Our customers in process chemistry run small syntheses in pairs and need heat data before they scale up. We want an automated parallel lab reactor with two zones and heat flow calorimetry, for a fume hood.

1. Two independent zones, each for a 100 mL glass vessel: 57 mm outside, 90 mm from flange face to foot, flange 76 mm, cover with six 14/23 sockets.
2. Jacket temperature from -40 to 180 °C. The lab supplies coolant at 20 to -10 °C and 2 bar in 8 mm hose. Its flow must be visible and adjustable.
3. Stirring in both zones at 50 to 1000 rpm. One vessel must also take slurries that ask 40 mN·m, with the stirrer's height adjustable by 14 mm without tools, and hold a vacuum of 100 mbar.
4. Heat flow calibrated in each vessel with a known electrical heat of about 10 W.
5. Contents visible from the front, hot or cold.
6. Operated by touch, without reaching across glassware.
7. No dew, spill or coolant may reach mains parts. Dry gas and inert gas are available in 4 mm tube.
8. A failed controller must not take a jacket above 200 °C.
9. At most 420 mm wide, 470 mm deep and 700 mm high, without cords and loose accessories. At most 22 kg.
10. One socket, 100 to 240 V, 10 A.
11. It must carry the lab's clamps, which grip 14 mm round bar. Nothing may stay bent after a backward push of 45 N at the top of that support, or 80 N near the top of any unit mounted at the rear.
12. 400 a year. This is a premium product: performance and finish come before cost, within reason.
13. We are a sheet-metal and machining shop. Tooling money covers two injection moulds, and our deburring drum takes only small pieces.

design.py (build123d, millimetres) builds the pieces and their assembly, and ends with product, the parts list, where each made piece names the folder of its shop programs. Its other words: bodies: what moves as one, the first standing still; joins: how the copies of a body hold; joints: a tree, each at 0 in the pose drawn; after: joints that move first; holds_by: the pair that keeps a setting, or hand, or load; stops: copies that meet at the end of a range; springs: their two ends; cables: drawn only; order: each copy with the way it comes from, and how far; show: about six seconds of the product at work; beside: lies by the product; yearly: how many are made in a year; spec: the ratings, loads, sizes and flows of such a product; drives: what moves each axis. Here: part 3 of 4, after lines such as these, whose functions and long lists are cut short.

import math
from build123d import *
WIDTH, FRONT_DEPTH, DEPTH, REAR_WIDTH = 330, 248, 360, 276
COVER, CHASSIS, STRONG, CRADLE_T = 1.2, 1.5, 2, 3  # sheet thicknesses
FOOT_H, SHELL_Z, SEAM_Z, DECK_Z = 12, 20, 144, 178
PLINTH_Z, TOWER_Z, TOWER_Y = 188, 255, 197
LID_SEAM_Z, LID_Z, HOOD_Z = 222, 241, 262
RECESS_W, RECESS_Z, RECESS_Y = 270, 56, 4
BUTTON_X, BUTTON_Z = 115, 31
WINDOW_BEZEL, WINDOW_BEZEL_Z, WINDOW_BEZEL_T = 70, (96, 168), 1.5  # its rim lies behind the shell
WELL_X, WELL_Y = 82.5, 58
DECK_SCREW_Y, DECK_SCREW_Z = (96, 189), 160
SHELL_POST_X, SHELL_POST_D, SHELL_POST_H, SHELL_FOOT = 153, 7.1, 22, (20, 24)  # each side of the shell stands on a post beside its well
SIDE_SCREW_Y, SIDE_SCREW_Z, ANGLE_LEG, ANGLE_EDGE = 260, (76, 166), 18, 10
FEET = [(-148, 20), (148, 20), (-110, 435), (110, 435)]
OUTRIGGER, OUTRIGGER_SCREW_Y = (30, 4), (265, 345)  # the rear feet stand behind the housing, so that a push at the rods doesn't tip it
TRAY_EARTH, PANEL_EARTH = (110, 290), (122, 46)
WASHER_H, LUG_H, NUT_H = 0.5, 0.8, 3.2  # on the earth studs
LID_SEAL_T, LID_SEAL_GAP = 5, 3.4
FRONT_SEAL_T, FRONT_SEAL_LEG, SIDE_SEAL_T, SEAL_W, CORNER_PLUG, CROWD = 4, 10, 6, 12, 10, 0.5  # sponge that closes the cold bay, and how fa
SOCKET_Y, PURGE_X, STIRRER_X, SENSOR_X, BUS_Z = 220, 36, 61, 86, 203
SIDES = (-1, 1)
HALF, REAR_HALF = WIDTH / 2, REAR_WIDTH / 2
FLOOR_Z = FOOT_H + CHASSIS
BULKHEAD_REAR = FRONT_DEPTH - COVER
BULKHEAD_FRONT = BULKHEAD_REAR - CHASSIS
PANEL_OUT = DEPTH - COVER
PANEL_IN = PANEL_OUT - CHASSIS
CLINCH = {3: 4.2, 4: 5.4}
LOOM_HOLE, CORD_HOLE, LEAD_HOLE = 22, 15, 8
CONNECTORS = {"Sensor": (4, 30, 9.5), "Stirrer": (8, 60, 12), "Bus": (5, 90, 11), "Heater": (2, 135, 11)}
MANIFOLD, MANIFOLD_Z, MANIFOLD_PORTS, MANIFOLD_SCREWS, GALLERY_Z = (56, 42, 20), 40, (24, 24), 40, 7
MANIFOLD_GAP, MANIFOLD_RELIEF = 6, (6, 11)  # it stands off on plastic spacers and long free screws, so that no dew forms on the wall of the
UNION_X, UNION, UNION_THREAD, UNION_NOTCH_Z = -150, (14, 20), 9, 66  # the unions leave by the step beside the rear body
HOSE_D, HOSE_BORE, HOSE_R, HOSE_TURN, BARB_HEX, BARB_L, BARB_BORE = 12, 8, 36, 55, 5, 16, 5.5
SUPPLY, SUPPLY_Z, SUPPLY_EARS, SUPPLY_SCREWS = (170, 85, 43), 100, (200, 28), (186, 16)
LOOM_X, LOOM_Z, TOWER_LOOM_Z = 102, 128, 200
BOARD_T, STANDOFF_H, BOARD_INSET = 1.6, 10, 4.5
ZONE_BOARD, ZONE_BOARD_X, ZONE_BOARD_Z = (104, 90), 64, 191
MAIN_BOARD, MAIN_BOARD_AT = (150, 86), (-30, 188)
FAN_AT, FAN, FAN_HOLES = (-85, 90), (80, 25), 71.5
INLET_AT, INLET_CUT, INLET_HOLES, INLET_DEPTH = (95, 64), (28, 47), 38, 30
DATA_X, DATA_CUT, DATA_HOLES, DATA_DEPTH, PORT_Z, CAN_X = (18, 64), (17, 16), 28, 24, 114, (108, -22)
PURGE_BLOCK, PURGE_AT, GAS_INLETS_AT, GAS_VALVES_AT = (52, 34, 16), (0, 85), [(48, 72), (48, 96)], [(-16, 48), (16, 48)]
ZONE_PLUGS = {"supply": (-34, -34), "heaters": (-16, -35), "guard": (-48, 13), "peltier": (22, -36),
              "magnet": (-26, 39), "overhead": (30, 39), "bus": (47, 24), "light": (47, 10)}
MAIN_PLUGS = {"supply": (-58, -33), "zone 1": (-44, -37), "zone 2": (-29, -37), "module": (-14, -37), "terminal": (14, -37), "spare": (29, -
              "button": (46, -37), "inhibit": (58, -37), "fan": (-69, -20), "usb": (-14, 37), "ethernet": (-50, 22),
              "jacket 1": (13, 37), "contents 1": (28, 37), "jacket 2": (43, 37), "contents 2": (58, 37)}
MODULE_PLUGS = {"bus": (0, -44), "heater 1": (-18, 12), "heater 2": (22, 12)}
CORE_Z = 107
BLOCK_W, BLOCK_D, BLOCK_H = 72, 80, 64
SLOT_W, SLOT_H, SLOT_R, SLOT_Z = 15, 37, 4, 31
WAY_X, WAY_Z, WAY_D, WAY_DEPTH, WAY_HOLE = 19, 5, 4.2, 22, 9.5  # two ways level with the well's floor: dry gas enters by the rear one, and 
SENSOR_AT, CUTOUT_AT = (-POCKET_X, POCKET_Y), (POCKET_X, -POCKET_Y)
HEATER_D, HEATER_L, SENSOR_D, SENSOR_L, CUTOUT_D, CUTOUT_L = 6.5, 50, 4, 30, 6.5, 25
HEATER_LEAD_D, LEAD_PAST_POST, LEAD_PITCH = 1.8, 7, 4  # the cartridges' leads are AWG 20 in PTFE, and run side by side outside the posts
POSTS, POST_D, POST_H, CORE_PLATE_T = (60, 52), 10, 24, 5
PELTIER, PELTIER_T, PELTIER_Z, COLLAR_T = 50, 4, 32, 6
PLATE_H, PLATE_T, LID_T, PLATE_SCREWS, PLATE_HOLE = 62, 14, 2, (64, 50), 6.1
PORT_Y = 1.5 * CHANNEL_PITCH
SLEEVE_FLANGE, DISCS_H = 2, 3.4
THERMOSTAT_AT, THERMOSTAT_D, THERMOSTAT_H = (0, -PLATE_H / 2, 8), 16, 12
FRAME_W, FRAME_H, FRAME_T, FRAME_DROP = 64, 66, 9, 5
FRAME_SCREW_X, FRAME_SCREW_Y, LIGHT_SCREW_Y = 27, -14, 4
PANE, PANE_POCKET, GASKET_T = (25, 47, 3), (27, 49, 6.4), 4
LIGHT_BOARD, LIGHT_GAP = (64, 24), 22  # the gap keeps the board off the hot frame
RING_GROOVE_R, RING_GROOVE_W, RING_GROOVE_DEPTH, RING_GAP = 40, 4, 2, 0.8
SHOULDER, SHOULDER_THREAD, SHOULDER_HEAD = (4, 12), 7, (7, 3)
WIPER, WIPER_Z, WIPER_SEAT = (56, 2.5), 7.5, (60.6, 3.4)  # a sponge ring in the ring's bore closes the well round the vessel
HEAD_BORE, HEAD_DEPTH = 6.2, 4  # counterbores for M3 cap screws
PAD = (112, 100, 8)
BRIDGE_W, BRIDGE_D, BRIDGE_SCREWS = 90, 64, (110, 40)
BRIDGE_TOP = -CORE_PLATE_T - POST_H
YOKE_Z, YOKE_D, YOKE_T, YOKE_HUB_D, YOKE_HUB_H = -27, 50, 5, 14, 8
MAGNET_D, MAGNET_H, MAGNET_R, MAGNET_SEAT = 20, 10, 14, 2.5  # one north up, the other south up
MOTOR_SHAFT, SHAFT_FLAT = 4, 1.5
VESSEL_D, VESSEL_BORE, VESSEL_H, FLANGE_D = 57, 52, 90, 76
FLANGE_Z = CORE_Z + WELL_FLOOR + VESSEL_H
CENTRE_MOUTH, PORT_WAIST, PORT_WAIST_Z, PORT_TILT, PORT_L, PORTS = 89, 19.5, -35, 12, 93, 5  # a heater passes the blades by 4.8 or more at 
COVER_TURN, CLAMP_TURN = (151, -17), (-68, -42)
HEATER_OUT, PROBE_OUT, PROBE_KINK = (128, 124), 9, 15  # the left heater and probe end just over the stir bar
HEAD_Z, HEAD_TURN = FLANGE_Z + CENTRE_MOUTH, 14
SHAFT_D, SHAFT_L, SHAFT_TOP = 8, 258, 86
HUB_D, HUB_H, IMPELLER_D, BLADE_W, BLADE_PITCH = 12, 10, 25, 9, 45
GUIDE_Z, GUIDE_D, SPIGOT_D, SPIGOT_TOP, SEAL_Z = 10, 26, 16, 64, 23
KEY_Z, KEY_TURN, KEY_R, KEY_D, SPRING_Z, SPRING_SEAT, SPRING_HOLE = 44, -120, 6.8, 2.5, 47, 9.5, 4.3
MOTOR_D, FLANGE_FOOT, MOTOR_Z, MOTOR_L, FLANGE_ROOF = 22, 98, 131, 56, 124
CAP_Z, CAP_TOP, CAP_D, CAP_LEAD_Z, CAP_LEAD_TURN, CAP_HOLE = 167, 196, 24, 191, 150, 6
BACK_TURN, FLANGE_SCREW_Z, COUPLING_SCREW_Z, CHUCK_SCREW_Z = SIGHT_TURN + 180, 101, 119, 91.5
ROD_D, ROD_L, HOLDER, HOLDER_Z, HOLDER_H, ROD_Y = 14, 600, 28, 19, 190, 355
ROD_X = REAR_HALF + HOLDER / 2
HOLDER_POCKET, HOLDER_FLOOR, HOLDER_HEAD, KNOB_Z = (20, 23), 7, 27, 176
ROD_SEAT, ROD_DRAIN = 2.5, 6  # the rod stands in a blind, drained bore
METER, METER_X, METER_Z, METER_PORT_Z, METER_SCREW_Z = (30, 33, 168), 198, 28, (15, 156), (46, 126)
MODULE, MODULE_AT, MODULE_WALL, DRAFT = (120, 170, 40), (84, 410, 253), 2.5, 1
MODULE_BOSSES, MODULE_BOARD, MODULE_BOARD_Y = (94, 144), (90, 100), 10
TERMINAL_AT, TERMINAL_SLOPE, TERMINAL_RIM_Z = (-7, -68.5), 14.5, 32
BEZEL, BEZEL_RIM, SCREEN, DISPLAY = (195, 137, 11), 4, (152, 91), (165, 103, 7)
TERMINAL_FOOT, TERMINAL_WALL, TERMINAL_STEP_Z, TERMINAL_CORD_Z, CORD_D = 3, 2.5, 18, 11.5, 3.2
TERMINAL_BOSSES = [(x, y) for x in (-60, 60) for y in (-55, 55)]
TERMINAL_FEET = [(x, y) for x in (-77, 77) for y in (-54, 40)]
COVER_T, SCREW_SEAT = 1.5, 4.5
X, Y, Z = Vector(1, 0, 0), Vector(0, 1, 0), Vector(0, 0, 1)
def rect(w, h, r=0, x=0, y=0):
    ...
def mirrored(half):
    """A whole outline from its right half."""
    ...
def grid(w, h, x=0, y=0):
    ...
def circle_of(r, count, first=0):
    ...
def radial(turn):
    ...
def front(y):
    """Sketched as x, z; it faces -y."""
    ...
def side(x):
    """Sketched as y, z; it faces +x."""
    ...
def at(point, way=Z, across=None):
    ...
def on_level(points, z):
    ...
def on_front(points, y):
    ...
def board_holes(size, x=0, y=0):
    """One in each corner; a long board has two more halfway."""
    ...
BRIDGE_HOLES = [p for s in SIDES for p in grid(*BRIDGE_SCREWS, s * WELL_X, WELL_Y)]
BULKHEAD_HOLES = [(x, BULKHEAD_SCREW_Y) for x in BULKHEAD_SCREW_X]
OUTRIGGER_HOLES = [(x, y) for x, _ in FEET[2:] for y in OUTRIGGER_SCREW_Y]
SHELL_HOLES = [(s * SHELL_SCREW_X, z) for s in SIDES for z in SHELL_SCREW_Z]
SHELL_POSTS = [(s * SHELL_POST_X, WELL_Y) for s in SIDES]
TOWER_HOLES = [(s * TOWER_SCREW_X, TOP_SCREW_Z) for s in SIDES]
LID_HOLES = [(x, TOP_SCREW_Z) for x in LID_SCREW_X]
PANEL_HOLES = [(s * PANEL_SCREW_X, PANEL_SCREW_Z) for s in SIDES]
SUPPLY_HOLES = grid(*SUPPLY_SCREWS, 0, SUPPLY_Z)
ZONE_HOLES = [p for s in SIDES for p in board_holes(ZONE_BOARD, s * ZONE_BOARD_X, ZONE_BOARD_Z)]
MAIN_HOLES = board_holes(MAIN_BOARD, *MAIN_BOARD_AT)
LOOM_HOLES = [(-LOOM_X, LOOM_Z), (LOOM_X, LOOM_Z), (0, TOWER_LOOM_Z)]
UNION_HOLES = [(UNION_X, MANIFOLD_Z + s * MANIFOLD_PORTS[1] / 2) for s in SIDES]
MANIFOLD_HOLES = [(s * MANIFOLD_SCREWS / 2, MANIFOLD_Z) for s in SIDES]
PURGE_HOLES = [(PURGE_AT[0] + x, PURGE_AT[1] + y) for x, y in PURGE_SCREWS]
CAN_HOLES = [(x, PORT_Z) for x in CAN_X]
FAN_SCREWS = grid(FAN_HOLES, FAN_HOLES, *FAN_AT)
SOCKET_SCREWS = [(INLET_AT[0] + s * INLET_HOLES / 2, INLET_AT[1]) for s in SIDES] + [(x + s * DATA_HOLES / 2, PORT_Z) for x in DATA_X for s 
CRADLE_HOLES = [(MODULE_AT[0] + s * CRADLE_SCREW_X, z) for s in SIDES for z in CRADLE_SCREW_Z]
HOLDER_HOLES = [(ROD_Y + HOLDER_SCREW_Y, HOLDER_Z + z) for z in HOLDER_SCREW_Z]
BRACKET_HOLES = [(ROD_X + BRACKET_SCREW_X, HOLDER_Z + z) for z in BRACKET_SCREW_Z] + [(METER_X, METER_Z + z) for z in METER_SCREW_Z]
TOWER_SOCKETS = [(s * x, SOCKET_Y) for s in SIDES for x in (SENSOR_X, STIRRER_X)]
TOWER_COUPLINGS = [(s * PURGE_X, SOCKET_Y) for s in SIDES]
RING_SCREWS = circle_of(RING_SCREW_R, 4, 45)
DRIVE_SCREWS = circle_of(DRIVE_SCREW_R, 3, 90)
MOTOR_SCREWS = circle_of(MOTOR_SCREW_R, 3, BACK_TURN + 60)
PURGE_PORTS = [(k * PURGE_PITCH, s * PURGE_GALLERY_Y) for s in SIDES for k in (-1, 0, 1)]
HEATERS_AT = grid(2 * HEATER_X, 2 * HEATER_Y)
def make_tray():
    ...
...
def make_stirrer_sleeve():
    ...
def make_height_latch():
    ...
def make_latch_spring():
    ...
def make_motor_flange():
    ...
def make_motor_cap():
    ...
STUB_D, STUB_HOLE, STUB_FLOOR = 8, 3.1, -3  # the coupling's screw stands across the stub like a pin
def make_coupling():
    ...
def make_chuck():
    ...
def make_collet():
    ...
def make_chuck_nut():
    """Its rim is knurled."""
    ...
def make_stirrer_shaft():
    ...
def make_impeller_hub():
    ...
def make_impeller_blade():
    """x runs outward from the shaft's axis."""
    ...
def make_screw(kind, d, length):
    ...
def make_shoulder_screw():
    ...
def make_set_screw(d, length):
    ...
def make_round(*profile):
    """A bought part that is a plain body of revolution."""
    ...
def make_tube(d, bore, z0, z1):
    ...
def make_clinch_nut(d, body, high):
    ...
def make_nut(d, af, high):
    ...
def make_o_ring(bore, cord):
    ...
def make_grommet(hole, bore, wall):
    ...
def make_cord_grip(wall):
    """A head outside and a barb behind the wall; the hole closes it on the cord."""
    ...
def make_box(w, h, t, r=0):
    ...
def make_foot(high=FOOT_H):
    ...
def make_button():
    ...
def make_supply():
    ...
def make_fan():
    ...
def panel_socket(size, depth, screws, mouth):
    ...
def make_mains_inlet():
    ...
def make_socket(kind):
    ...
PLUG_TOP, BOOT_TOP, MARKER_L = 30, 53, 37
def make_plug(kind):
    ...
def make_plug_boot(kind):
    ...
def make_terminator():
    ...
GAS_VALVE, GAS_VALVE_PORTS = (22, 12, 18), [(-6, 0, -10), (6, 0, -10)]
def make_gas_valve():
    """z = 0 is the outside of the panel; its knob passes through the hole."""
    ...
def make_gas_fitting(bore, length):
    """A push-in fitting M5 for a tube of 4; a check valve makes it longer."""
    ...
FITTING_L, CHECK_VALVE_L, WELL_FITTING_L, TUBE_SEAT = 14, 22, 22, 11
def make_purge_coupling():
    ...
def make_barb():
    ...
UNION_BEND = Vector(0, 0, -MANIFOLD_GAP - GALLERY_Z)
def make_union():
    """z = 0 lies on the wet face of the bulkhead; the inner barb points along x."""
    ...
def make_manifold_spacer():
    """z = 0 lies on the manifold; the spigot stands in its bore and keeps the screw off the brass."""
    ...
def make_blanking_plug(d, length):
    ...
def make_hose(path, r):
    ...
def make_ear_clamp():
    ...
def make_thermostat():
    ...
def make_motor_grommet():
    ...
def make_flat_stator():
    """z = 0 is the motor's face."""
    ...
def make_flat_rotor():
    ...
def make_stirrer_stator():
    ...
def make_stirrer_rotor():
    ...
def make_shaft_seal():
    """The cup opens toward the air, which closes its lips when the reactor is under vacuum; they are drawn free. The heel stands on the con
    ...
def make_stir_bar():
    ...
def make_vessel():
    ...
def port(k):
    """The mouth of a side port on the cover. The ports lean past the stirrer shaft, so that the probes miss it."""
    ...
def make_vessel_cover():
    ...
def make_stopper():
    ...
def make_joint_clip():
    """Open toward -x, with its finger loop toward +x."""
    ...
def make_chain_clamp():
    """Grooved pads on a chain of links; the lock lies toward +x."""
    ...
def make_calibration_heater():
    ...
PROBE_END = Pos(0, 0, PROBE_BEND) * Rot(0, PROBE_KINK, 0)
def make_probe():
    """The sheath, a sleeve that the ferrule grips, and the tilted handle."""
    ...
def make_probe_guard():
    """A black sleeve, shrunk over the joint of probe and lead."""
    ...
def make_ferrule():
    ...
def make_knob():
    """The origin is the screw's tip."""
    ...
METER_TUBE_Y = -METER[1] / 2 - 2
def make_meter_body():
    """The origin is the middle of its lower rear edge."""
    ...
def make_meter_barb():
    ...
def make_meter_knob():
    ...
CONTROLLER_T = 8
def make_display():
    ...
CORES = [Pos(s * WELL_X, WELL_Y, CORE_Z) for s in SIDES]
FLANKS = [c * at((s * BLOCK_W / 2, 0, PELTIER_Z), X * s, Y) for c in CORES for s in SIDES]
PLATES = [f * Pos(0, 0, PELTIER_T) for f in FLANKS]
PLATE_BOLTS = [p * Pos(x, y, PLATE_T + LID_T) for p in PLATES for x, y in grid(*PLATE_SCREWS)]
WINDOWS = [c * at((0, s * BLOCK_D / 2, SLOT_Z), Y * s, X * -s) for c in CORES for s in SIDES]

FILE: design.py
WINDOW_BEZELS = [at((s * WELL_X, COVER, CORE_Z + SLOT_Z), Y, -X) for s in SIDES]
PANES = [*[w * Pos(0, 0, PANE_POCKET[2] - PANE[2]) for w in WINDOWS], *[b * Pos(0, 0, WINDOW_BEZEL_T) for b in WINDOW_BEZELS]]  # dry gas lies between inner and outer pane
LIGHTS = [w * Pos(0, LIGHT_SCREW_Y, FRAME_T + LIGHT_GAP) for w in WINDOWS[1::2]]
THERMOSTATS = [p * at(THERMOSTAT_AT, -Y) for p in PLATES[1::2]]
DRIVES = [c * Pos(0, 0, BRIDGE_TOP - CHASSIS) for c in CORES]
YOKES = [c * Pos(0, 0, YOKE_Z) for c in CORES]
VESSELS = [Pos(s * WELL_X, WELL_Y, FLANGE_Z) for s in SIDES]
COVERS = [v * Rot(0, 0, turn) for v, turn in zip(VESSELS, COVER_TURN)]
CLAMPS = [v * Rot(0, 0, turn) for v, turn in zip(VESSELS, CLAMP_TURN)]
HEATER_PORTS = [COVERS[0] * port(0), COVERS[1] * port(0)]
PROBE_PORTS = [COVERS[0] * port(1), COVERS[1] * port(2)]
ADAPTERS = [HEATER_PORTS[0], PROBE_PORTS[0], HEATER_PORTS[1], PROBE_PORTS[1]]
STOPPERS = [COVERS[0] * Pos(0, 0, CENTRE_MOUTH), *[COVERS[0] * port(k) for k in (2, 3, 4)], *[COVERS[1] * port(k) for k in (1, 3, 4)]]
HEAD = Pos(WELL_X, WELL_Y, HEAD_Z) * Rot(0, 0, HEAD_TURN)
IMPELLER = HEAD * Pos(0, 0, SHAFT_TOP - SHAFT_L)
HOLDERS = [Pos(s * ROD_X, ROD_Y, HOLDER_Z) for s in SIDES]
FLOWMETER = Pos(METER_X, ROD_Y + HOLDER / 2, METER_Z)
VALVE = FLOWMETER * at((0, -METER[1], METER_PORT_Z[0]), -Y)
CASE = at(Vector(MODULE_AT) - Y * COVER, -Y, X)
TERMINAL = Pos(*TERMINAL_AT, 0)
BEZEL_PLACE = TERMINAL * RIM.location
COOLANT = at((0, BULKHEAD_FRONT - MANIFOLD_GAP, MANIFOLD_Z), -Y, X)
UNIONS = [at(p, Y, X) for p in on_front(UNION_HOLES, BULKHEAD_FRONT)]
PURGE = at((PURGE_AT[0], PANEL_IN, PURGE_AT[1]), -Y, X)
ZONES = [at((s * ZONE_BOARD_X, BULKHEAD_FRONT + STANDOFF_H, ZONE_BOARD_Z), Y, -X) for s in SIDES]
MAIN = at((MAIN_BOARD_AT[0], PANEL_OUT - STANDOFF_H, MAIN_BOARD_AT[1]), -Y, X)
MODULE_PCB = CASE * Pos(0, MODULE_BOARD_Y, STANDOFF_H - COVER)
BUTTON = at((BUTTON_X, RECESS_Y, BUTTON_Z), -Y)
STRAPS = [at((s * (HALF - COVER), sum(DECK_SCREW_Y) / 2, DECK_SCREW_Z), X * -s, Y * -s) for s in SIDES]
SHELL_FEET = [Pos(*p, FOOT_H + SHELL_POST_H) * Rot(0, 0, 90 - 90 * s) for p, s in zip(SHELL_POSTS, SIDES)]
WELL_FITTINGS = [c * at(WELL_GAS, Y) for c in CORES]
DECK_STRIP = (2 * (INSIDE_X - SIDE_SEAL_T + CROWD), SEAL_W, SIDE_SEAL_T)  # it sticks to the bulkhead, under the deck's rear edge
LID_SEAL = (2 * UPSTAND_X, SEAL_W, LID_SEAL_T)
# Sponge cubes back the open front corners of tray, deck and lid
CORNER_PLUGS = [Pos(Vector(s * x, y, z) - Vector(s, -1, up) * CORNER_PLUG / 2 - Z * CORNER_PLUG / 2) for x, y, z, up in (
    (TRAY_INSIDE_X, RECESS_Y + CHASSIS, FLOOR_Z, -1), (INSIDE_X, COVER, DECK_Z - COVER, 1), (REAR_HALF - COVER + CROWD, BULKHEAD_REAR, LID_Z - COVER + CROWD, 1)) for s in SIDES]
SPARE_BUS = at((-REAR_HALF, SOCKET_Y, BUS_Z), -X, -Y)


def axis_of(place, way=Z):
    return (place * Pos(way)).position - place.position


def spot(place, *point):
    return (place * Pos(*point)).position


def pointing(place, turn):
    """The same place, spun about its axis until its x looks toward that bearing."""
    way, up = radial(turn), axis_of(place)
    return at(place.position, up, way - up * way.dot(up))


def rear(x, z):
    return at((x, PANEL_OUT, z), Y, -X)


PROBES = [pointing(p, turn) * Pos(0, 0, PROBE_OUT) for p, turn in zip(PROBE_PORTS, (36, 215))]
STUDS = [Pos(*TRAY_EARTH, FLOOR_Z), at((PANEL_EARTH[0], PANEL_IN, PANEL_EARTH[1]), -Y, X)]
MOTOR_LEAD = HEAD * at(radial(CAP_LEAD_TURN) * CAP_D / 2 + Z * CAP_LEAD_Z, radial(CAP_LEAD_TURN))
CALIBRATORS = [p * Pos(0, 0, out) for p, out in zip(HEATER_PORTS, HEATER_OUT)]
CLIPS = [pointing(STOPPERS[k], turn) for k, turn in ((0, 216), (1, -10), (2, 250), (4, 230), (6, 20))]
# Sockets of each kind, by the wall that they sit in
SOCKETS = {
    "Sensor": {"tower": [Pos(p) for p in on_level(TOWER_SOCKETS[::2], TOWER_Z)]}, "Stirrer": {"tower": [Pos(p) for p in on_level(TOWER_SOCKETS[1::2], TOWER_Z)]},
    "Bus": {"tower": [SPARE_BUS], "panel": [rear(*p) for p in CAN_HOLES]}, "Heater": {"module": [CASE * at(p, CASE_UP, X) for p in CASE_SOCKETS]}}

COUPLINGS = {"tower": [Pos(p) for p in on_level(TOWER_COUPLINGS, TOWER_Z)], "panel": [rear(*p) for p in GAS_INLETS_AT]}
WALLS = {"tower": COVER, "panel": CHASSIS, "module": MODULE_WALL}
PLUGS = {"Sensor": SOCKETS["Sensor"]["tower"], "Stirrer": SOCKETS["Stirrer"]["tower"][1:], "Bus": SOCKETS["Bus"]["panel"], "Heater": SOCKETS["Heater"]["module"]}
MARKER_LEAN, HEATER_MARKER_OUT = Rot(14, 0, 0), 26
HEATER_MARKERS = [Pos(spot(p, 0, -3, BOOT_TOP + HEATER_MARKER_OUT)) * MARKER_LEAN for p in PLUGS["Heater"]]
PROBE_MARKER = PLUGS["Sensor"][1] * Pos(0, -0.5, BOOT_TOP + 1) * MARKER_LEAN
GAS_VALVES = [rear(*p) for p in GAS_VALVES_AT]
GAS_PORTS = [PURGE * Pos(x, y, PURGE_BLOCK[2]) for x, y in PURGE_PORTS]  # in each row: to zone 1, to zone 2, inlet
PLATE_BARBS = [p * at(q, X) for p in PLATES for q in PLATE_PORTS]
BARBS = [*PLATE_BARBS, *[COOLANT * Pos(p) for p in MANIFOLD_OUTLETS], *[COOLANT * at(p, -X) for p in MANIFOLD_GALLERIES]]
LINKS = [u * Pos(UNION_BEND + X * (UNION[0] / 2 + 1)) for u in UNIONS]
LINK_L = -MANIFOLD[0] / 2 - BARB_HEX - 1 - LINKS[0].position.X
HOSE_CLAMPS = [*[at(spot(p, 0, 0, BARB_HEX + 7), Y, X) for p in BARBS[:12]], *[at(spot(p, x, 0, 0), X, Z) for x in (LINK_L - 6, 6) for p in LINKS]]

# Hoses: the manifold feeds the outer plate of a zone, a loop leads to the inner one, and that returns.
PORT_X, HOSE_Y = BLOCK_W / 2 + PELTIER_T + PLATE_T / 2, WELL_Y + BLOCK_D / 2 + BARB_HEX + 1
HOSE_L = BULKHEAD_FRONT - MANIFOLD_GAP - MANIFOLD[2] - BARB_HEX - 1 - HOSE_Y
LOW_PORT_Z = CORE_Z + PELTIER_Z - PORT_Y


def hose_run(s, way):
    """Start and sideways step of the feed (1) or return (-1) hose on that side."""
    start = Vector(s * (WELL_X + way * PORT_X), HOSE_Y, LOW_PORT_Z)
    return start, Vector(s * MANIFOLD_PORTS[0] / 2, HOSE_Y, MANIFOLD_Z - way * MANIFOLD_PORTS[1] / 2) - start


def hose_path(way):
    step = hose_run(1, way)[1].length
    return [(0, 0), (0, HOSE_TURN), (step, HOSE_TURN), (step, HOSE_L)]


def hose_place(s, way):
    start, step = hose_run(s, way)
    return at(start, step.cross(Y), step)


LOOP_PATH = [(0, 0), (0, HOSE_TURN), (2 * PORT_X, HOSE_TURN), (2 * PORT_X, 0)]


def both(points, y, way):
    return [at(p, way) for p in on_front(points, y)]


SIDE_SCREWS = [at((s * REAR_HALF, SIDE_SCREW_Y, z), X * s) for s in SIDES for z in SIDE_SCREW_Z]

# Small parts, by what they go into; each comes along its own z.
SMALL = {
    "Clinch nut M4": {
        "Tray-1": [*[Pos(p) for p in on_level(FEET[:2] + OUTRIGGER_HOLES, FLOOR_Z)], *both(PANEL_HOLES, PANEL_IN - CHASSIS, -Y)],
        "Bulkhead-1": [*[Pos(p) for p in on_level(BULKHEAD_HOLES, FLOOR_Z + CHASSIS)], *both(SHELL_HOLES + SUPPLY_HOLES, BULKHEAD_FRONT, -Y)],
        **{f"Cover angle-{k + 1}": [p * at((0, 0, -COVER - CHASSIS), -Z) for p in SIDE_SCREWS[2 * k:2 * k + 2]] for k in (0, 1)},
        **{f"Core bridge-{k + 1}": [c * Pos(x, y, FLOOR_Z + CHASSIS - CORE_Z) for x, y in grid(*BRIDGE_SCREWS)] for k, c in enumerate(CORES)},
        **{f"Deck strap-{k + 1}": [at((s * (HALF - COVER - CHASSIS), y, DECK_SCREW_Z), X * -s) for y in DECK_SCREW_Y] for k, s in enumerate(SIDES)},
        "Tower cap-1": both(TOWER_HOLES, BULKHEAD_FRONT - COVER, -Y),
        "Rear panel-1": [*both(LID_HOLES + CRADLE_HOLES, PANEL_IN, -Y), *[at((s * (REAR_HALF - COVER - CHASSIS), y, z), X * -s) for s in SIDES for y, z in HOLDER_HOLES]],
        "Module back-1": [CASE * Pos(x, y) for x, y in MODULE_NUTS]},
    "Clinch nut M3": {"Rear panel-1": both(SOCKET_SCREWS, PANEL_IN, -Y)},
    "Standoff": {"Bulkhead-1": both(ZONE_HOLES, BULKHEAD_FRONT, Y), "Rear panel-1": both(MAIN_HOLES, PANEL_OUT, -Y), "Module back-1": [CASE * Pos(x, y, -COVER) for x, y in MODULE_STANDOFFS]},
    "Shell post": {"Tray-1": [Pos(p) for p in on_level(SHELL_POSTS, FOOT_H)]},
    "Manifold spacer": {"manifold": [COOLANT * at(p, -Z) for p in MANIFOLD_FIXINGS]}, "Manifold screw, thread lock": {"manifold": both(MANIFOLD_HOLES, BULKHEAD_REAR, Y)},
    "Panel screw": {
        "shell feet": [p * Pos(0, 0, CHASSIS) for p in SHELL_FEET], "outriggers": [at(p, -Z) for p in on_level(OUTRIGGER_HOLES, FOOT_H - OUTRIGGER[1])],
        "supply": both(SUPPLY_HOLES, BULKHEAD_REAR + CHASSIS, Y), "bulkhead": [at(p, -Z) for p in on_level(BULKHEAD_HOLES, FOOT_H)], "cores": [at(p, -Z) for p in on_level(BRIDGE_HOLES, FOOT_H)],
        "shell": both(SHELL_HOLES, FRONT_DEPTH, Y), "deck": [at((s * HALF, y, DECK_SCREW_Z), X * s) for s in SIDES for y in DECK_SCREW_Y],
        "tower": both(TOWER_HOLES, BULKHEAD_REAR, Y), "sides": [p * Pos(0, 0, WASHER_H) for p in SIDE_SCREWS], "purge": both(PURGE_HOLES, PANEL_OUT, Y),
        "panel": both(PANEL_HOLES, PANEL_OUT, Y), "lid": both(LID_HOLES, DEPTH + WASHER_H, Y), "bracket": both(BRACKET_HOLES[:2], ROD_Y + HOLDER / 2 + STRONG, Y),
        "cradle": both(CRADLE_HOLES, PANEL_OUT + CRADLE_T, Y), "module": [CASE * at((x, y, -COVER - CRADLE_T), -Z) for x, y in MODULE_NUTS]},
    "Long screw": {"holders": [at((s * (ROD_X - HOLDER_POCKET[0] / 2), y, z), X * s) for s in SIDES for y, z in HOLDER_HOLES],
                   "fan": both(FAN_SCREWS, PANEL_OUT, Y), "meter": both(BRACKET_HOLES[2:], ROD_Y + HOLDER / 2 + STRONG, Y)},
    # The washers bite through the paint and earth the covers of the mains bay. On each stud the first lug has a nut of its own.
    "Toothed washer": {"tray": STUDS[:1], "panel": STUDS[1:], "sides": SIDE_SCREWS, "lid": both(LID_HOLES, DEPTH, Y)},
    "Earth lug": {(k, j): [stud * Pos(0, 0, WASHER_H + j * (LUG_H + NUT_H))] for k, stud in enumerate(STUDS) for j in (0, 1)},
    "Earth nut": {(k, j): [stud * Pos(0, 0, WASHER_H + LUG_H + j * (LUG_H + NUT_H))] for k, stud in enumerate(STUDS) for j in (0, 1)},
    "Board screw": {
        "zones": [z * Pos(x, y, BOARD_T) for z in ZONES for x, y in board_holes(ZONE_BOARD)], "main": [MAIN * Pos(x, y, BOARD_T) for x, y in board_holes(MAIN_BOARD)],
        "module": [MODULE_PCB * Pos(x, y, BOARD_T) for x, y in board_holes(MODULE_BOARD)], "sockets": both(SOCKET_SCREWS, PANEL_OUT + 2, Y)},
    "Light spacer": {k: [light * Pos(x, y, -LIGHT_GAP) for x, y in LIGHT_BOARD_HOLES] for k, light in enumerate(LIGHTS)},
    "Drive screw, thread lock": {k: [c * Pos(x, y, BRIDGE_TOP) for x, y in DRIVE_SCREWS] for k, c in enumerate(CORES)},
    "Core screw, thread lock": {k: [d * at((x, y, 0), -Z) for x, y in grid(*POSTS)] for k, d in enumerate(DRIVES)},
    "Screw sleeve": {k: PLATE_BOLTS[8 * k:8 * k + 8] for k in (0, 1)},
    "Disc springs": {k: [p * Pos(0, 0, SLEEVE_FLANGE) for p in PLATE_BOLTS[8 * k:8 * k + 8]] for k in (0, 1)},
    "Plate screw": {k: [p * Pos(0, 0, SLEEVE_FLANGE + DISCS_H) for p in PLATE_BOLTS[8 * k:8 * k + 8]] for k in (0, 1)},
    "Frame screw": {k: [w * Pos(Vector(p) - Z * HEAD_DEPTH) for w in WINDOWS[2 * k:2 * k + 2] for p in FRAME_HOLES] for k in (0, 1)},
    "Light screw": {k: [light * Pos(x, y, BOARD_T) for x, y in LIGHT_BOARD_HOLES] for k, light in enumerate(LIGHTS)},
    "Ring screw, thread lock": {"rings": [c * Pos(x, y, BLOCK_H + SHOULDER[1]) for c in CORES for x, y in RING_SCREWS]},
    "Hose barb": {0: BARBS[:4], 1: BARBS[4:8], "manifold": BARBS[8:]},
    "Gallery plug": {"purge": [PURGE * at(p, X) for p in PURGE_GALLERIES]},
    "Check valve": {"purge": GAS_PORTS[:2]}, "Purge orifice": {"purge": GAS_PORTS[3:5]}, "Purge fitting": {"purge": GAS_PORTS[2::3]},
    "Well fitting": {k: [place] for k, place in enumerate(WELL_FITTINGS)},
    "Yoke screw, thread lock": {k: [y * at((0, SHAFT_FLAT + 5, YOKE_HUB_H / 2), Y)] for k, y in enumerate(YOKES)},
    "Motor screw, thread lock": {"motor": [HEAD * at((x, y, FLANGE_ROOF), -Z) for x, y in MOTOR_SCREWS]},
    **{name: {"stirrer": [HEAD * at(radial(BACK_TURN) * r + Z * z, radial(BACK_TURN))]} for name, r, z in
       (("Coupling screw, thread lock", SHAFT_FLAT + 3, COUPLING_SCREW_Z), ("Chuck screw, thread lock", STUB_FLOOR + 10, CHUCK_SCREW_Z), ("Flange screw, nylon patch", SCREW_FLAT_R, FLANGE_SCREW_Z))},
    "Key screw, nylon patch": {"sleeve": [HEAD * at(radial(KEY_TURN) * (KEY_R + 6.2) + Z * KEY_Z, radial(KEY_TURN))]},
    "Terminal screw": {"frame": [TERMINAL * at((x, y, rim_z(y) - SCREW_SEAT), -Z) for x, y in TERMINAL_BOSSES]},
    "Case screw": {"back": [CASE * at((x, y, -COVER), -Z) for x, y in grid(*MODULE_BOSSES)]},
    **{f"{kind} socket": walls for kind, walls in SOCKETS.items()}, **{f"{kind} plug": {"leads": places} for kind, places in PLUGS.items()},
    "Purge coupling": COUPLINGS,
    "Socket nut": {**{wall: [p * at((0, 0, -t), -Z, X) for some in (*SOCKETS.values(), COUPLINGS) for p in some.get(wall, [])] for wall, t in WALLS.items()},
                   "valves": GAS_VALVES, "unions": [u * Pos(0, 0, CHASSIS) for u in UNIONS]},
    "Knob": {"rods": [h * at(way * ROD_D / 2 + Z * KNOB_Z, way) for h, s in zip(HOLDERS, SIDES) for way in (-Y, X)[:1 + (s > 0)]]},
    "Foot": {"tray": [Pos(x, y, FOOT_H) for x, y in FEET[:2]]},
    "Rear foot": {"outriggers": [Pos(x, y, FOOT_H - OUTRIGGER[1]) for x, y in FEET[2:]]},
}


def every(name):
    return [place for places in SMALL[name].values() for place in places]


if __name__ == "__main__":
    strap, side_cover, bridge, block, core_plate, post = make_deck_strap(), make_side_cover(), make_core_bridge(), make_jacket_block(), make_core_plate(), make_core_post()
    cold_plate, cold_lid, sleeve, collar, foam_pad = make_cold_plate(), make_cold_plate_lid(), make_screw_sleeve(), make_foam_collar(), make_foam_pad()
    cover_angle, shell_foot, bezel, shell_post = make_cover_angle(), make_shell_foot(), make_window_bezel(), make_tube(SHELL_POST_D, 4, 0, SHELL_POST_H)
    frame, gasket, well_ring, yoke, rod = make_window_frame(), make_window_gasket(), make_well_ring(), make_yoke(), make_support_rod()
    zone_board, light_board, adapter, adapter_nut, blade = make_zone_board(), make_backlight_board(), make_probe_adapter(), make_adapter_nut(), make_impeller_blade()
    peltier, pane, deck_ring, flange_ring = make_box(PELTIER, PELTIER, PELTIER_T), make_box(*PANE, 3), make_o_ring(2 * RING_GROOVE_R - RING_GROOVE_W, RING_GROOVE_W), make_o_ring(56.82, 2.62)
    cartridge, jacket_sensor, cut_out = make_tube(HEATER_D - 0.04, 0, 0, HEATER_L), make_tube(SENSOR_D, 0, 0, SENSOR_L), make_tube(CUTOUT_D, 0, 0, CUTOUT_L)
    flat_stator, flat_rotor, magnet = make_flat_stator(), make_flat_rotor(), make_tube(MAGNET_D, 0, 0, MAGNET_H)
    feed_hose, return_hose, loop_hose = make_hose(hose_path(1), HOSE_R), make_hose(hose_path(-1), HOSE_R), make_hose(LOOP_PATH, HOSE_R)
    barb, ear_clamp, union, link_hose = make_barb(), make_ear_clamp(), make_union(), make_tube(HOSE_D, HOSE_BORE, 0, LINK_L)
    fitting, orifice, check_valve = make_gas_fitting(2, FITTING_L), make_gas_fitting(0.3, FITTING_L), make_gas_fitting(2, CHECK_VALVE_L)
    gas_valve, gallery_plug, loom_grommet = make_gas_valve(), make_blanking_plug(8, 6), make_grommet(LOOM_HOLE, 19, CHASSIS)
    vessel, cover, chain, stopper, clip = make_vessel(), make_vessel_cover(), make_chain_clamp(), make_stopper(), make_joint_clip()
    calibrator, probe, ferrule, thermostat, spacer = make_calibration_heater(), make_probe(), make_ferrule(), make_thermostat(), make_tube(6, 3.2, 0, LIGHT_GAP)
    stud, toothed, lug, earth_nut = make_tube(4, 0, 0, 12), make_tube(8, 4.3, 0, WASHER_H), make_tube(8, 4.3, 0, LUG_H), make_nut(4, 7, NUT_H)
    cord_grip, side_seal, corner_plug = make_cord_grip(MODULE_WALL), make_side_seal(), make_box(CORNER_PLUG, CORNER_PLUG, CORNER_PLUG)
    ring_gasket, wiper, well_fitting = make_ring_gasket(), make_o_ring(*WIPER), make_gas_fitting(2, WELL_FITTING_L)
    sensor_socket, stirrer_socket, bus_socket, heater_socket = map(make_socket, CONNECTORS)
    sensor_plug, stirrer_plug, bus_plug, heater_plug = map(make_plug, CONNECTORS)
    sensor_boot, heater_boot, heater_marker = make_plug_boot("Sensor"), make_plug_boot("Heater"), make_tube(4.6, 3.6, 0, MARKER_L)
    coupling, socket_nut, knob, foot = make_purge_coupling(), make_nut(10, 16, 5), make_knob(), make_foot()
    outrigger, rear_foot = make_outrigger(), make_foot(FOOT_H - OUTRIGGER[1])
    washer, meter_barb, light_pipe = make_tube(SEAL_D, 8.4, 0, WASHER_T), make_meter_barb(), make_round((0, -26), (1.5, -26), (1.5, -3), (2.04, -3), (2.04, 0), (2.4, 0), (2.4, 0.6, 0.4), (0, 0.6))
    small_foot = make_round((0, -3), (4.2, -3), (5, 0), (0, 0))
    nut_m4, nut_m3, standoff, discs = make_clinch_nut(4, 7.9, 2), make_clinch_nut(3, 6.3, 1.5), make_tube(CLINCH[3], 3, 0, STANDOFF_H), make_tube(8, 4.2, 0, DISCS_H)
    panel_screw, long_screw, board_screw = make_screw("button", 4, 8), make_screw("button", 4, 10), make_screw("button", 3, 8)
    manifold_spacer, manifold_screw = make_manifold_spacer(), make_screw("button", 4, 25)
    drive_screw, core_screw, plate_screw = make_screw("cap", 3, 6), make_screw("cap", 4, 40), make_screw("cap", 4, 35)
    frame_screw, ring_screw, light_screw = make_screw("cap", 3, 12), make_shoulder_screw(), make_screw("cap", 3, 30)
    motor_screw, terminal_screw, yoke_screw = make_screw("cap", 2, 10), make_screw("cap", 3, 10), make_set_screw(3, 5)
    case_screw = make_round((0, -9.5), (0.3, -9.5), (1.45, -7.2), (1.45, 0), (2.75, 0), (2.75, 1.3), (1.8, 2.4), (0, 2.4))

    assembly = Compound(children=[
        Location() * make_tray(),  # Tray-1
        Location() * make_bulkhead(),  # Bulkhead-1
        Location() * make_shell(),  # Shell-1
        *[p * strap for p in STRAPS],  # Deck strap
        *[p * shell_foot for p in SHELL_FEET],  # Shell foot
        *[p * bezel for p in WINDOW_BEZELS],  # Window bezel
        Location() * make_deck(),  # Deck-1
        Location() * make_plinth(),  # Plinth-1
        Location() * make_tower_wall(),  # Tower wall-1
        Location() * make_tower_cap(),  # Tower cap-1
        *[Pos(0, 0, ANGLE_MIDDLE) * Rot(0, turn, 0) * cover_angle for turn in (180, 0)],  # Cover angle
        *[Pos(s * (REAR_HALF - COVER / 2), 0, 0) * side_cover for s in SIDES],  # Side cover
        Location() * make_rear_panel(),  # Rear panel-1
        Location() * make_rear_lid(),  # Rear lid-1
        Location() * make_hood(),  # Hood-1
        Location() * make_hood_sill(),  # Hood sill-1
        at((0, UPSTAND_Y + (LID_SEAL_T - LID_SEAL_GAP) / 2, LID_Z - COVER + SEAL_W / 2), -Y, X) * make_box(*LID_SEAL),  # Lid seal-1
        front((COVER + RECESS_Y + FRONT_SEAL_T) / 2).location * make_front_seal(),  # Front seal-1
        *[side(s * (INSIDE_X - SIDE_SEAL_T / 2) - SIDE_SEAL_T / 2).location * side_seal for s in SIDES],  # Side seal
        at((0, BULKHEAD_FRONT, DECK_Z - COVER + CROWD - SEAL_W / 2), -Y, X) * make_box(*DECK_STRIP),  # Deck strip-1
        *[p * corner_plug for p in CORNER_PLUGS],  # Corner plug
        *[p * foot for p in every("Foot")],  # Foot
        *[Pos(x, 0, 0) * outrigger for x, _ in FEET[2:]],  # Outrigger
        *[p * rear_foot for p in every("Rear foot")],  # Rear foot
        BUTTON * make_button(),  # Power button-1
        BUTTON * at((0, 0, -CHASSIS), -Z, X) * make_nut(16, 24, 8),  # Button nut-1
        *[p * Pos(0, 0, -CHASSIS) * stud for p in STUDS],  # Earth stud
        *[p * toothed for p in every("Toothed washer")],  # Toothed washer
        *[p * lug for p in every("Earth lug")],  # Earth lug
        *[p * earth_nut for p in every("Earth nut")],  # Earth nut
        *[p * loom_grommet for p in both(LOOM_HOLES, BULKHEAD_FRONT, Y)],  # Loom grommet
        at((0, BULKHEAD_REAR, SUPPLY_Z), Y, -X) * make_supply(),  # Power supply-1
        *[p * zone_board for p in ZONES],  # Zone board
        MAIN * make_main_board(),  # Main board-1
        at((FAN_AT[0], PANEL_IN, FAN_AT[1]), -Y, X) * make_fan(),  # Fan-1
        rear(*INLET_AT) * make_mains_inlet(),  # Mains inlet-1
        rear(DATA_X[0], PORT_Z) * panel_socket(DATA_CUT, DATA_DEPTH, DATA_HOLES, rect(12.5, 5.2)),  # USB socket-1
        rear(DATA_X[1], PORT_Z) * panel_socket(DATA_CUT, DATA_DEPTH, DATA_HOLES, mirrored([(2, -6), (2, -3), (5.9, -3), (5.9, 4)])),  # Ethernet socket-1
        COOLANT * make_coolant_manifold(),  # Coolant manifold-1
        *[p * manifold_spacer for p in every("Manifold spacer")],  # Manifold spacer
        *[p * manifold_screw for p in every("Manifold screw, thread lock")],  # Manifold screw, thread lock
        PURGE * make_purge_manifold(),  # Purge manifold-1
        *[p * gallery_plug for p in every("Gallery plug")],  # Gallery plug
        *[p * fitting for p in every("Purge fitting")],  # Purge fitting
        *[p * orifice for p in every("Purge orifice")],  # Purge orifice
        *[p * check_valve for p in every("Check valve")],  # Check valve
        *[p * gas_valve for p in GAS_VALVES],  # Gas valve
        *[p * union for p in UNIONS],  # Coolant union
        *[at(p.position, X) * link_hose for p in LINKS],  # Link hose
        *[p * barb for p in every("Hose barb")],  # Hose barb
        *[hose_place(s, 1) * feed_hose for s in SIDES],  # Feed hose
        *[hose_place(s, -1) * return_hose for s in SIDES],  # Return hose
        *[Pos(s * WELL_X - PORT_X, HOSE_Y, LOW_PORT_Z + 2 * PORT_Y) * loop_hose for s in SIDES],  # Loop hose
        *[p * ear_clamp for p in HOSE_CLAMPS],  # Hose clamp
        *[c * bridge for c in CORES],  # Core bridge
        *[c * block for c in CORES],  # Jacket block
        *[c * core_plate for c in CORES],  # Core plate
        *[c * Pos(x, y, BRIDGE_TOP) * post for c in CORES for x, y in grid(*POSTS)],  # Core post
        *[c * Pos(x, y) * cartridge for c in CORES for x, y in HEATERS_AT],  # Cartridge heater
        *[c * Pos(*SENSOR_AT) * jacket_sensor for c in CORES],  # Jacket sensor
        *[c * Pos(*CUTOUT_AT) * cut_out for c in CORES],  # Thermal cut-out
        *[p * peltier for p in FLANKS],  # Peltier module
        *[p * Pos(0, 0, (PELTIER_T - COLLAR_T) / 2) * collar for p in FLANKS],  # Foam collar
        *[p * cold_plate for p in PLATES],  # Cold plate
        *[p * Pos(0, 0, PLATE_T) * cold_lid for p in PLATES],  # Cold plate lid
        *[p * thermostat for p in THERMOSTATS],  # Coolant thermostat
        *[p * sleeve for p in every("Screw sleeve")],  # Screw sleeve
        *[p * discs for p in every("Disc springs")],  # Disc springs
        *[p * frame for p in WINDOWS],  # Window frame
        *[p * pane for p in PANES],  # Window pane
        *[p * Pos(0, 0, PANE_POCKET[2] - PANE[2] - GASKET_T) * gasket for p in WINDOWS],  # Window gasket
        *[p * spacer for p in every("Light spacer")],  # Light spacer
        *[p * light_board for p in LIGHTS],  # Backlight board
        *[c * Pos(0, 0, DECK_Z - COVER - PAD[2] - CORE_Z) * foam_pad for c in CORES],  # Foam pad
        *[p * well_fitting for p in WELL_FITTINGS],  # Well fitting
        *[c * Pos(0, 0, BLOCK_H) * well_ring for c in CORES],  # Well ring
        *[c * Pos(0, 0, BLOCK_H) * ring_gasket for c in CORES],  # Ring gasket
        *[c * Pos(0, 0, BLOCK_H + WIPER_Z) * wiper for c in CORES],  # Well wiper
        *[c * Pos(0, 0, DECK_Z - CORE_Z + (RING_GAP + RING_GROOVE_DEPTH) / 2) * deck_ring for c in CORES],  # Deck seal
        *[p * flat_stator for p in DRIVES],  # Magnet drive stator
        *[p * flat_rotor for p in DRIVES],  # Magnet drive rotor
        *[p * yoke for p in YOKES],  # Yoke
        *[p * Pos(x, y, YOKE_TOP - MAGNET_SEAT) * magnet for p in YOKES for x, y in circle_of(MAGNET_R, 2)],  # Magnet
        VESSELS[0] * Pos(0, 0, (VESSEL_D - VESSEL_BORE) / 2 - VESSEL_H) * make_stir_bar(),  # Stir bar-1
        *[p * vessel for p in VESSELS],  # Vessel
        *[p * Pos(0, 0, -1.05) * flange_ring for p in VESSELS],  # Flange O-ring
        *[p * cover for p in COVERS],  # Vessel cover
        *[p * chain for p in CLAMPS],  # Chain clamp
        *[p * stopper for p in STOPPERS],  # Stopper
        CLIPS[0] * make_joint_clip(),  # Yellow clip-1
        *[p * clip for p in CLIPS[1:]],  # Turquoise clip
        *[p * adapter for p in ADAPTERS],  # Probe adapter
        *[p * adapter_nut for p in ADAPTERS],  # Adapter nut
        *[p * ferrule for p in ADAPTERS],  # Ferrule
        *[p * calibrator for p in CALIBRATORS],  # Calibration heater
        *[p * probe for p in PROBES],  # Temperature probe
        PROBES[1] * PROBE_END * make_probe_guard(),  # Probe guard-1
        HEAD * make_stirrer_cone(),  # Stirrer cone-1

        HEAD * make_stirrer_guide(),  # Stirrer guide-1
        HEAD * Pos(0, 0, GREEN_RING_Z) * make_o_ring(21.89, 2.62),  # Guide O-ring-1
        HEAD * Pos(0, 0, GLAND_RING_Z) * make_o_ring(*GLAND_RING),  # Gland O-ring-1
        HEAD * Pos(0, 0, CONE_RING_Z[0]) * make_o_ring(*CONE_RINGS[0]),  # Upper cone O-ring-1
        HEAD * Pos(0, 0, CONE_RING_Z[1]) * make_o_ring(*CONE_RINGS[1]),  # Lower cone O-ring-1
        HEAD * Pos(0, 0, SEAL_Z) * make_shaft_seal(),  # Shaft seal-1
        *[HEAD * Pos(0, 0, SEAL_Z + SEAL_T + k * WASHER_T) * washer for k in (0, 1)],  # Seal washer
        HEAD * make_stirrer_sleeve(),  # Stirrer sleeve-1
        HEAD * make_height_latch(),  # Height latch-1
        HEAD * at((SPRING_SEAT, 0, SPRING_Z), X) * make_latch_spring(),  # Latch spring-1
        HEAD * make_motor_flange(),  # Motor flange-1
        HEAD * make_stirrer_stator(),  # Stirrer motor stator-1
        HEAD * make_stirrer_rotor(),  # Stirrer motor rotor-1
        HEAD * make_motor_cap(),  # Motor cap-1
        MOTOR_LEAD * make_motor_grommet(),  # Motor grommet-1
        HEAD * make_coupling(),  # Coupling-1
        HEAD * make_chuck(),  # Chuck-1
        HEAD * make_collet(),  # Collet-1
        HEAD * make_chuck_nut(),  # Chuck nut-1
        IMPELLER * make_stirrer_shaft(),  # Stirrer shaft-1
        IMPELLER * make_impeller_hub(),  # Impeller hub-1
        *[IMPELLER * Rot(0, 0, 90 * k) * Pos(0, 0, HUB_H / 2) * Rot(BLADE_PITCH, 0, 0) * blade for k in range(4)],  # Impeller blade
        HOLDERS[0] * make_left_rod_holder(),  # Left rod holder-1
        HOLDERS[1] * make_right_rod_holder(),  # Right rod holder-1
        *[p * Pos(0, 0, ROD_SEAT) * rod for p in HOLDERS],  # Support rod
        *[p * knob for p in every("Knob")],  # Knob
        Location() * make_flowmeter_bracket(),  # Flowmeter bracket-1
        FLOWMETER * make_meter_body(),  # Flowmeter body-1
        FLOWMETER * Pos(0, METER_TUBE_Y, METER[2]) * make_tube(20, 0, -6, -1),  # Flowmeter cap-1
        FLOWMETER * Pos(0, METER_TUBE_Y, METER_PORT_Z[0] + 14) * make_round((0, 0), (1.5, 0), (3, 9), (5.5, 12), (5.5, 14), (2, 20), (0, 20)),  # Flowmeter float-1
        *[FLOWMETER * at((0, 0, z), Y) * meter_barb for z in METER_PORT_Z],  # Flowmeter barb
        VALVE * make_round((0, -9), (6, -9), (6, 0), (9, 0), (9, 5), (7.5, 5), (7.5, 12), (0, 12)),  # Flowmeter valve-1
        VALVE * make_meter_knob(),  # Flowmeter knob-1
        VALVE * make_tube(13, 0, 28, 28.5),  # Flowmeter knob cap-1
        Location() * make_module_bracket(),  # Module bracket-1
        Pos(CRADLE_WAY) * make_grommet(CORD_HOLE, 12, CRADLE_T),  # Bracket grommet-1
        CASE * make_module_case(),  # Module case-1
        CASE * make_module_back(),  # Module back-1
        MODULE_PCB * make_module_board(),  # Module board-1
        *[CASE * Pos(x, y, CASE_H) * light_pipe for x, y in LAMPS],  # Light pipe
        *[p * cord_grip for p in (CASE * at(CASE_CORD, -CASE_DOWN), TERMINAL * at(TERMINAL_CORD, -Y))],  # Cord grip
        TERMINAL * make_terminal_base(),  # Terminal base-1
        BEZEL_PLACE * make_terminal_frame(),  # Terminal frame-1
        BEZEL_PLACE * Pos(0, 0, DISPLAY_Z) * make_display(),  # Touch display-1
        BEZEL_PLACE * Pos(0, 0, BEZEL[2] - COVER_T) * make_terminal_cover(),  # Terminal cover-1
        *[TERMINAL * Pos(x, y, TERMINAL_FOOT) * small_foot for x, y in TERMINAL_FEET],  # Terminal foot
        *[p * sensor_socket for p in every("Sensor socket")],  # Sensor socket
        *[p * stirrer_socket for p in every("Stirrer socket")],  # Stirrer socket
        *[p * bus_socket for p in every("Bus socket")],  # Bus socket
        *[p * heater_socket for p in every("Heater socket")],  # Heater socket
        *[p * coupling for p in every("Purge coupling")],  # Purge coupling
        *[p * socket_nut for p in every("Socket nut")],  # Socket nut
        *[p * sensor_plug for p in PLUGS["Sensor"]],  # Sensor plug
        *[p * stirrer_plug for p in PLUGS["Stirrer"]],  # Stirrer plug
        *[p * bus_plug for p in PLUGS["Bus"]],  # Bus plug
        *[p * heater_plug for p in PLUGS["Heater"]],  # Heater plug
        *[p * sensor_boot for p in PLUGS["Sensor"]],  # Sensor boot
        *[p * heater_boot for p in PLUGS["Heater"]],  # Heater boot
        *[p * heater_marker for p in HEATER_MARKERS],  # Heater lead tag
        PROBE_MARKER * make_tube(3.4, 2.1, 0, MARKER_L),  # Probe lead tag-1
        SPARE_BUS * make_terminator(),  # Bus terminator-1
        *[p * nut_m4 for p in every("Clinch nut M4")],  # Clinch nut M4
        *[p * nut_m3 for p in every("Clinch nut M3")],  # Clinch nut M3
        *[p * standoff for p in every("Standoff")],  # Standoff
        *[p * shell_post for p in every("Shell post")],  # Shell post
        *[p * panel_screw for p in every("Panel screw")],  # Panel screw
        *[p * long_screw for p in every("Long screw")],  # Long screw
        *[p * board_screw for p in every("Board screw")],  # Board screw
        *[p * drive_screw for p in every("Drive screw, thread lock")],  # Drive screw, thread lock
        *[p * core_screw for p in every("Core screw, thread lock")],  # Core screw, thread lock
        *[p * plate_screw for p in every("Plate screw")],  # Plate screw
        *[p * frame_screw for p in every("Frame screw")],  # Frame screw
        *[p * light_screw for p in every("Light screw")],  # Light screw
        *[p * ring_screw for p in every("Ring screw, thread lock")],  # Ring screw, thread lock
        *[p * yoke_screw for p in every("Yoke screw, thread lock")],  # Yoke screw, thread lock
        *[p * motor_screw for p in every("Motor screw, thread lock")],  # Motor screw, thread lock
        every("Coupling screw, thread lock")[0] * make_set_screw(3, 3),  # Coupling screw, thread lock-1
        every("Chuck screw, thread lock")[0] * make_set_screw(3, 10),  # Chuck screw, thread lock-1
        every("Flange screw, nylon patch")[0] * board_screw,  # Flange screw, nylon patch-1
        every("Key screw, nylon patch")[0] * make_set_screw(KEY_D, 6),  # Key screw, nylon patch-1
        *[p * terminal_screw for p in every("Terminal screw")],  # Terminal screw
        *[p * case_screw for p in every("Case screw")],  # Case screw
    ])


# ================================================================ cables
def through(point, way, body="frame"):
    return [body, [round(v, 2) for v in point], [round(v, 3) for v in Vector(way).normalized()]]


def laid(d, finish, *points):
    """A cable laid in straight runs, with bends of a little over three diameters."""
    points = [Vector(p) for p in points]
    way = [through(points[0], points[1] - points[0])]
    for before, p, after in zip(points, points[1:], points[2:]):
        a, b = (p - before).normalized(), (after - p).normalized()
        reach = 3.2 * d * math.tan(math.radians(a.get_angle(b)) / 2)
        way += [through(p - a * reach, a), through(p + b * reach, b)]
    return {"d": d, "finish": finish, "through": [*way, through(points[-1], points[-1] - points[-2])]}


def hanging(d, finish, start, points, plug, carried=0, marker=None):
    """A free cable that leaves a place along its z and ends in a plug; its first points may ride on the stirrer head, and its last ones pass a marker sleeve."""
    sleeve = [spot(marker, 0, 0, z) for z in (MARKER_L, 0)] if marker else []
    line = [start.position, *map(Vector, points), *sleeve, spot(plug, 0, 0, PLUG_TOP)]
    free = [(q - p).normalized() + (r - q).normalized() for p, q, r in zip(line, line[1:], line[2:])][:len(points)]
    ways = [axis_of(start), *free, *[-axis_of(marker) for _ in sleeve], -axis_of(plug)]
    return {"d": d, "finish": finish, "through": [through(p, w, "head" if k < carried else "frame") for k, (p, w) in enumerate(zip(line, ways))]}


def on_zone(k, plug):
    return spot(ZONES[k], *ZONE_PLUGS[plug], BOARD_T)


def on_main(plug):
    return spot(MAIN, *MAIN_PLUGS[plug], BOARD_T)


def at_depth(point, y):
    return Vector(point.X, y, point.Z)


AISLE_Y = 312  # between the boards, where the leads cross over
LANES = [*circle_of(7.2, 10), *circle_of(2.6, 3, 90)]  # the looms are sealed in their grommets with silicone


def loom(d, finish, s, lane, start, end):
    """From the wet bay through a grommet to a board or fitting."""
    way = Vector(s * LOOM_X + LANES[lane][0], 0, LOOM_Z + LANES[lane][1])
    join = 143 if Vector(start[-1]).Z < LOOM_Z - 20 else 166  # the low ones rise in front of the hoses
    return laid(d, finish, *start, at_depth(way, join), at_depth(way, AISLE_Y - 12), at_depth(end, AISLE_Y), end)


def tower_loom(d, finish, lane, start, end):
    way = Vector(LANES[lane][0], 0, TOWER_LOOM_Z + LANES[lane][1])
    drop = [Vector(start.X, SOCKET_Y, way.Z)] if start.Z > BUS_Z + 1 else []
    return laid(d, finish, start, *drop, at_depth(way, SOCKET_Y), at_depth(way, AISLE_Y - 20), at_depth(end, AISLE_Y), end)


def patch(d, finish, a, b, ya=AISLE_Y - 22, yb=AISLE_Y + 6):
    return laid(d, finish, a, at_depth(a, ya), at_depth(b, yb), b)


def twin(cable, second=None):
    """The cable as two single leads side by side; the second may have another finish."""
    leads, last = [], len(cable["through"]) - 1
    for s, finish in zip(SIDES, (cable["finish"], second or cable["finish"])):
        step = (X + Z) * (s * cable["d"] / 2)
        points = [through(Vector(p) + step - Vector(way) * (step.dot(Vector(way)) * (k in (0, last))), way) for k, (_, p, way) in enumerate(cable["through"])]
        leads.append({**cable, "finish": finish, "through": points})
    return leads


def zone_leads(k):
    s, core, under, behind = SIDES[k], CORES[k], -17, 68

    def below(x, y, round_x=None):
        """Down from the block, round the posts and the magnets, and to the rear."""
        detour = [spot(core, round_x, y, under), spot(core, round_x, BLOCK_D / 2, under)] if round_x else []
        return [spot(core, x, y, 0), spot(core, x, y, under), *detour, spot(core, x, behind, under)]

    def straight(x, y, z, to=behind):
        return [spot(core, x, y, z), spot(core, x, to, z)]

    peltier_x, past = BLOCK_W / 2 + PELTIER_T / 2, POSTS[0] / 2 + POST_D / 2 + LEAD_PAST_POST
    heaters = [below(x, y, math.copysign(past + (0 if y > 0 else LEAD_PITCH), x)) for x, y in HEATERS_AT]
    return [
        *[lead for lane, start in zip((6, 9, 7, 8), heaters) for lead in twin(loom(HEATER_LEAD_D, "#c8461e plastic", s, lane, start, on_zone(k, "heaters")))],
        *twin(loom(1.3, "white silicone", s, 0, below(*CUTOUT_AT, past + 2 * LEAD_PITCH), on_zone(k, "guard"))),
        *twin(loom(1.3, "white silicone", s, 1, straight(BLOCK_W / 2 + PELTIER_T + THERMOSTAT_AT[2], THERMOSTAT_D / 2, -7), on_zone(k, "guard"))),
        loom(2.5, "white plastic", s, 5, below(*SENSOR_AT), on_main(f"jacket {k + 1}")),
        *[lead for lane, j in zip((4, 2), SIDES) for lead in twin(loom(1.8, "red plastic", s, lane, straight(j * peltier_x, PELTIER / 2, PELTIER_Z, 78), on_zone(k, "peltier")), "black plastic")],
        loom(3.2, "black plastic", s, 11, straight(0, 30, BRIDGE_TOP - CHASSIS - 3.2), on_zone(k, "magnet")),
        *twin(loom(1.3, "yellow plastic", s, 3, straight(0, BLOCK_D / 2 + FRAME_T + LIGHT_GAP + BOARD_T, SLOT_Z + LIGHT_SCREW_Y, 85), on_zone(k, "light")), "black plastic"),
        loom(4, "white plastic", s, 10, straight(WAY_X, BLOCK_D / 2 + WELL_FITTING_L - TUBE_SEAT, WAY_Z, 80), tube_seat(GAS_PORTS[3 + k])),
        tower_loom(2.5, "white plastic", (4, 1)[k], spot(SOCKETS["Sensor"]["tower"][k], 0, 0, -13), on_main(f"contents {k + 1}")),
        tower_loom(3.2, "grey plastic", (3, 2)[k], spot(SOCKETS["Stirrer"]["tower"][k], 0, 0, -13), on_zone(k, "overhead")),
        patch(4, GAS_TUBE, tube_seat(GAS_PORTS[k], CHECK_VALVE_L), spot(GAS_VALVES[k], *GAS_VALVE_PORTS[1 - k]), AISLE_Y - 7, AISLE_Y - 7),
        tower_loom(4, GAS_TUBE, (7, 8)[k], spot(COUPLINGS["tower"][k], 0, 0, -18), spot(GAS_VALVES[k], *GAS_VALVE_PORTS[k])),
        *twin(patch(3.4, "red plastic", supply_terminal(-1, 18 - 12 * k), on_zone(k, "supply"), AISLE_Y + 2, AISLE_Y - 6), "black plastic"),
        patch(3, "grey plastic", on_zone(k, "bus"), on_main(f"zone {k + 1}")),
    ]


def tube_seat(port, length=FITTING_L):
    return spot(port, 0, 0, length - TUBE_SEAT)


def supply_terminal(s, z):
    return Vector(s * (SUPPLY[0] / 2 - 6), BULKHEAD_REAR + SUPPLY[2] - 14, SUPPLY_Z + z)


def inlet_tab(x, z):
    return spot(rear(*INLET_AT), x, z, -INLET_DEPTH)


def module_lead(place, plug):
    end = spot(MODULE_PCB, *MODULE_PLUGS[plug], BOARD_T)
    start = spot(place, 0, 0, -13)
    return laid(2.5, "grey plastic", start, (end.X, start.Y, end.Z), end)


GAS_TUBE = "#5aa0e0 plastic"
TRAY_LUGS = [spot(SMALL["Earth lug"][0, j][0], 0, 4, 1.4) for j in (0, 1)]
PANEL_LUGS = [spot(SMALL["Earth lug"][1, j][0], 0, y, 1.4) for j, y in enumerate((4, -4))]
CORD, CORD_START, CORD_Y = spot(TERMINAL, *TERMINAL_CORD), spot(BEZEL_PLACE, TERMINAL_CORD[0], 10, DISPLAY_Z - CONTROLLER_T), 402
MODULE_BUS = spot(MODULE_PCB, *MODULE_PLUGS["bus"], BOARD_T)
MODULE_CORD = spot(CASE, *CASE_CORD)
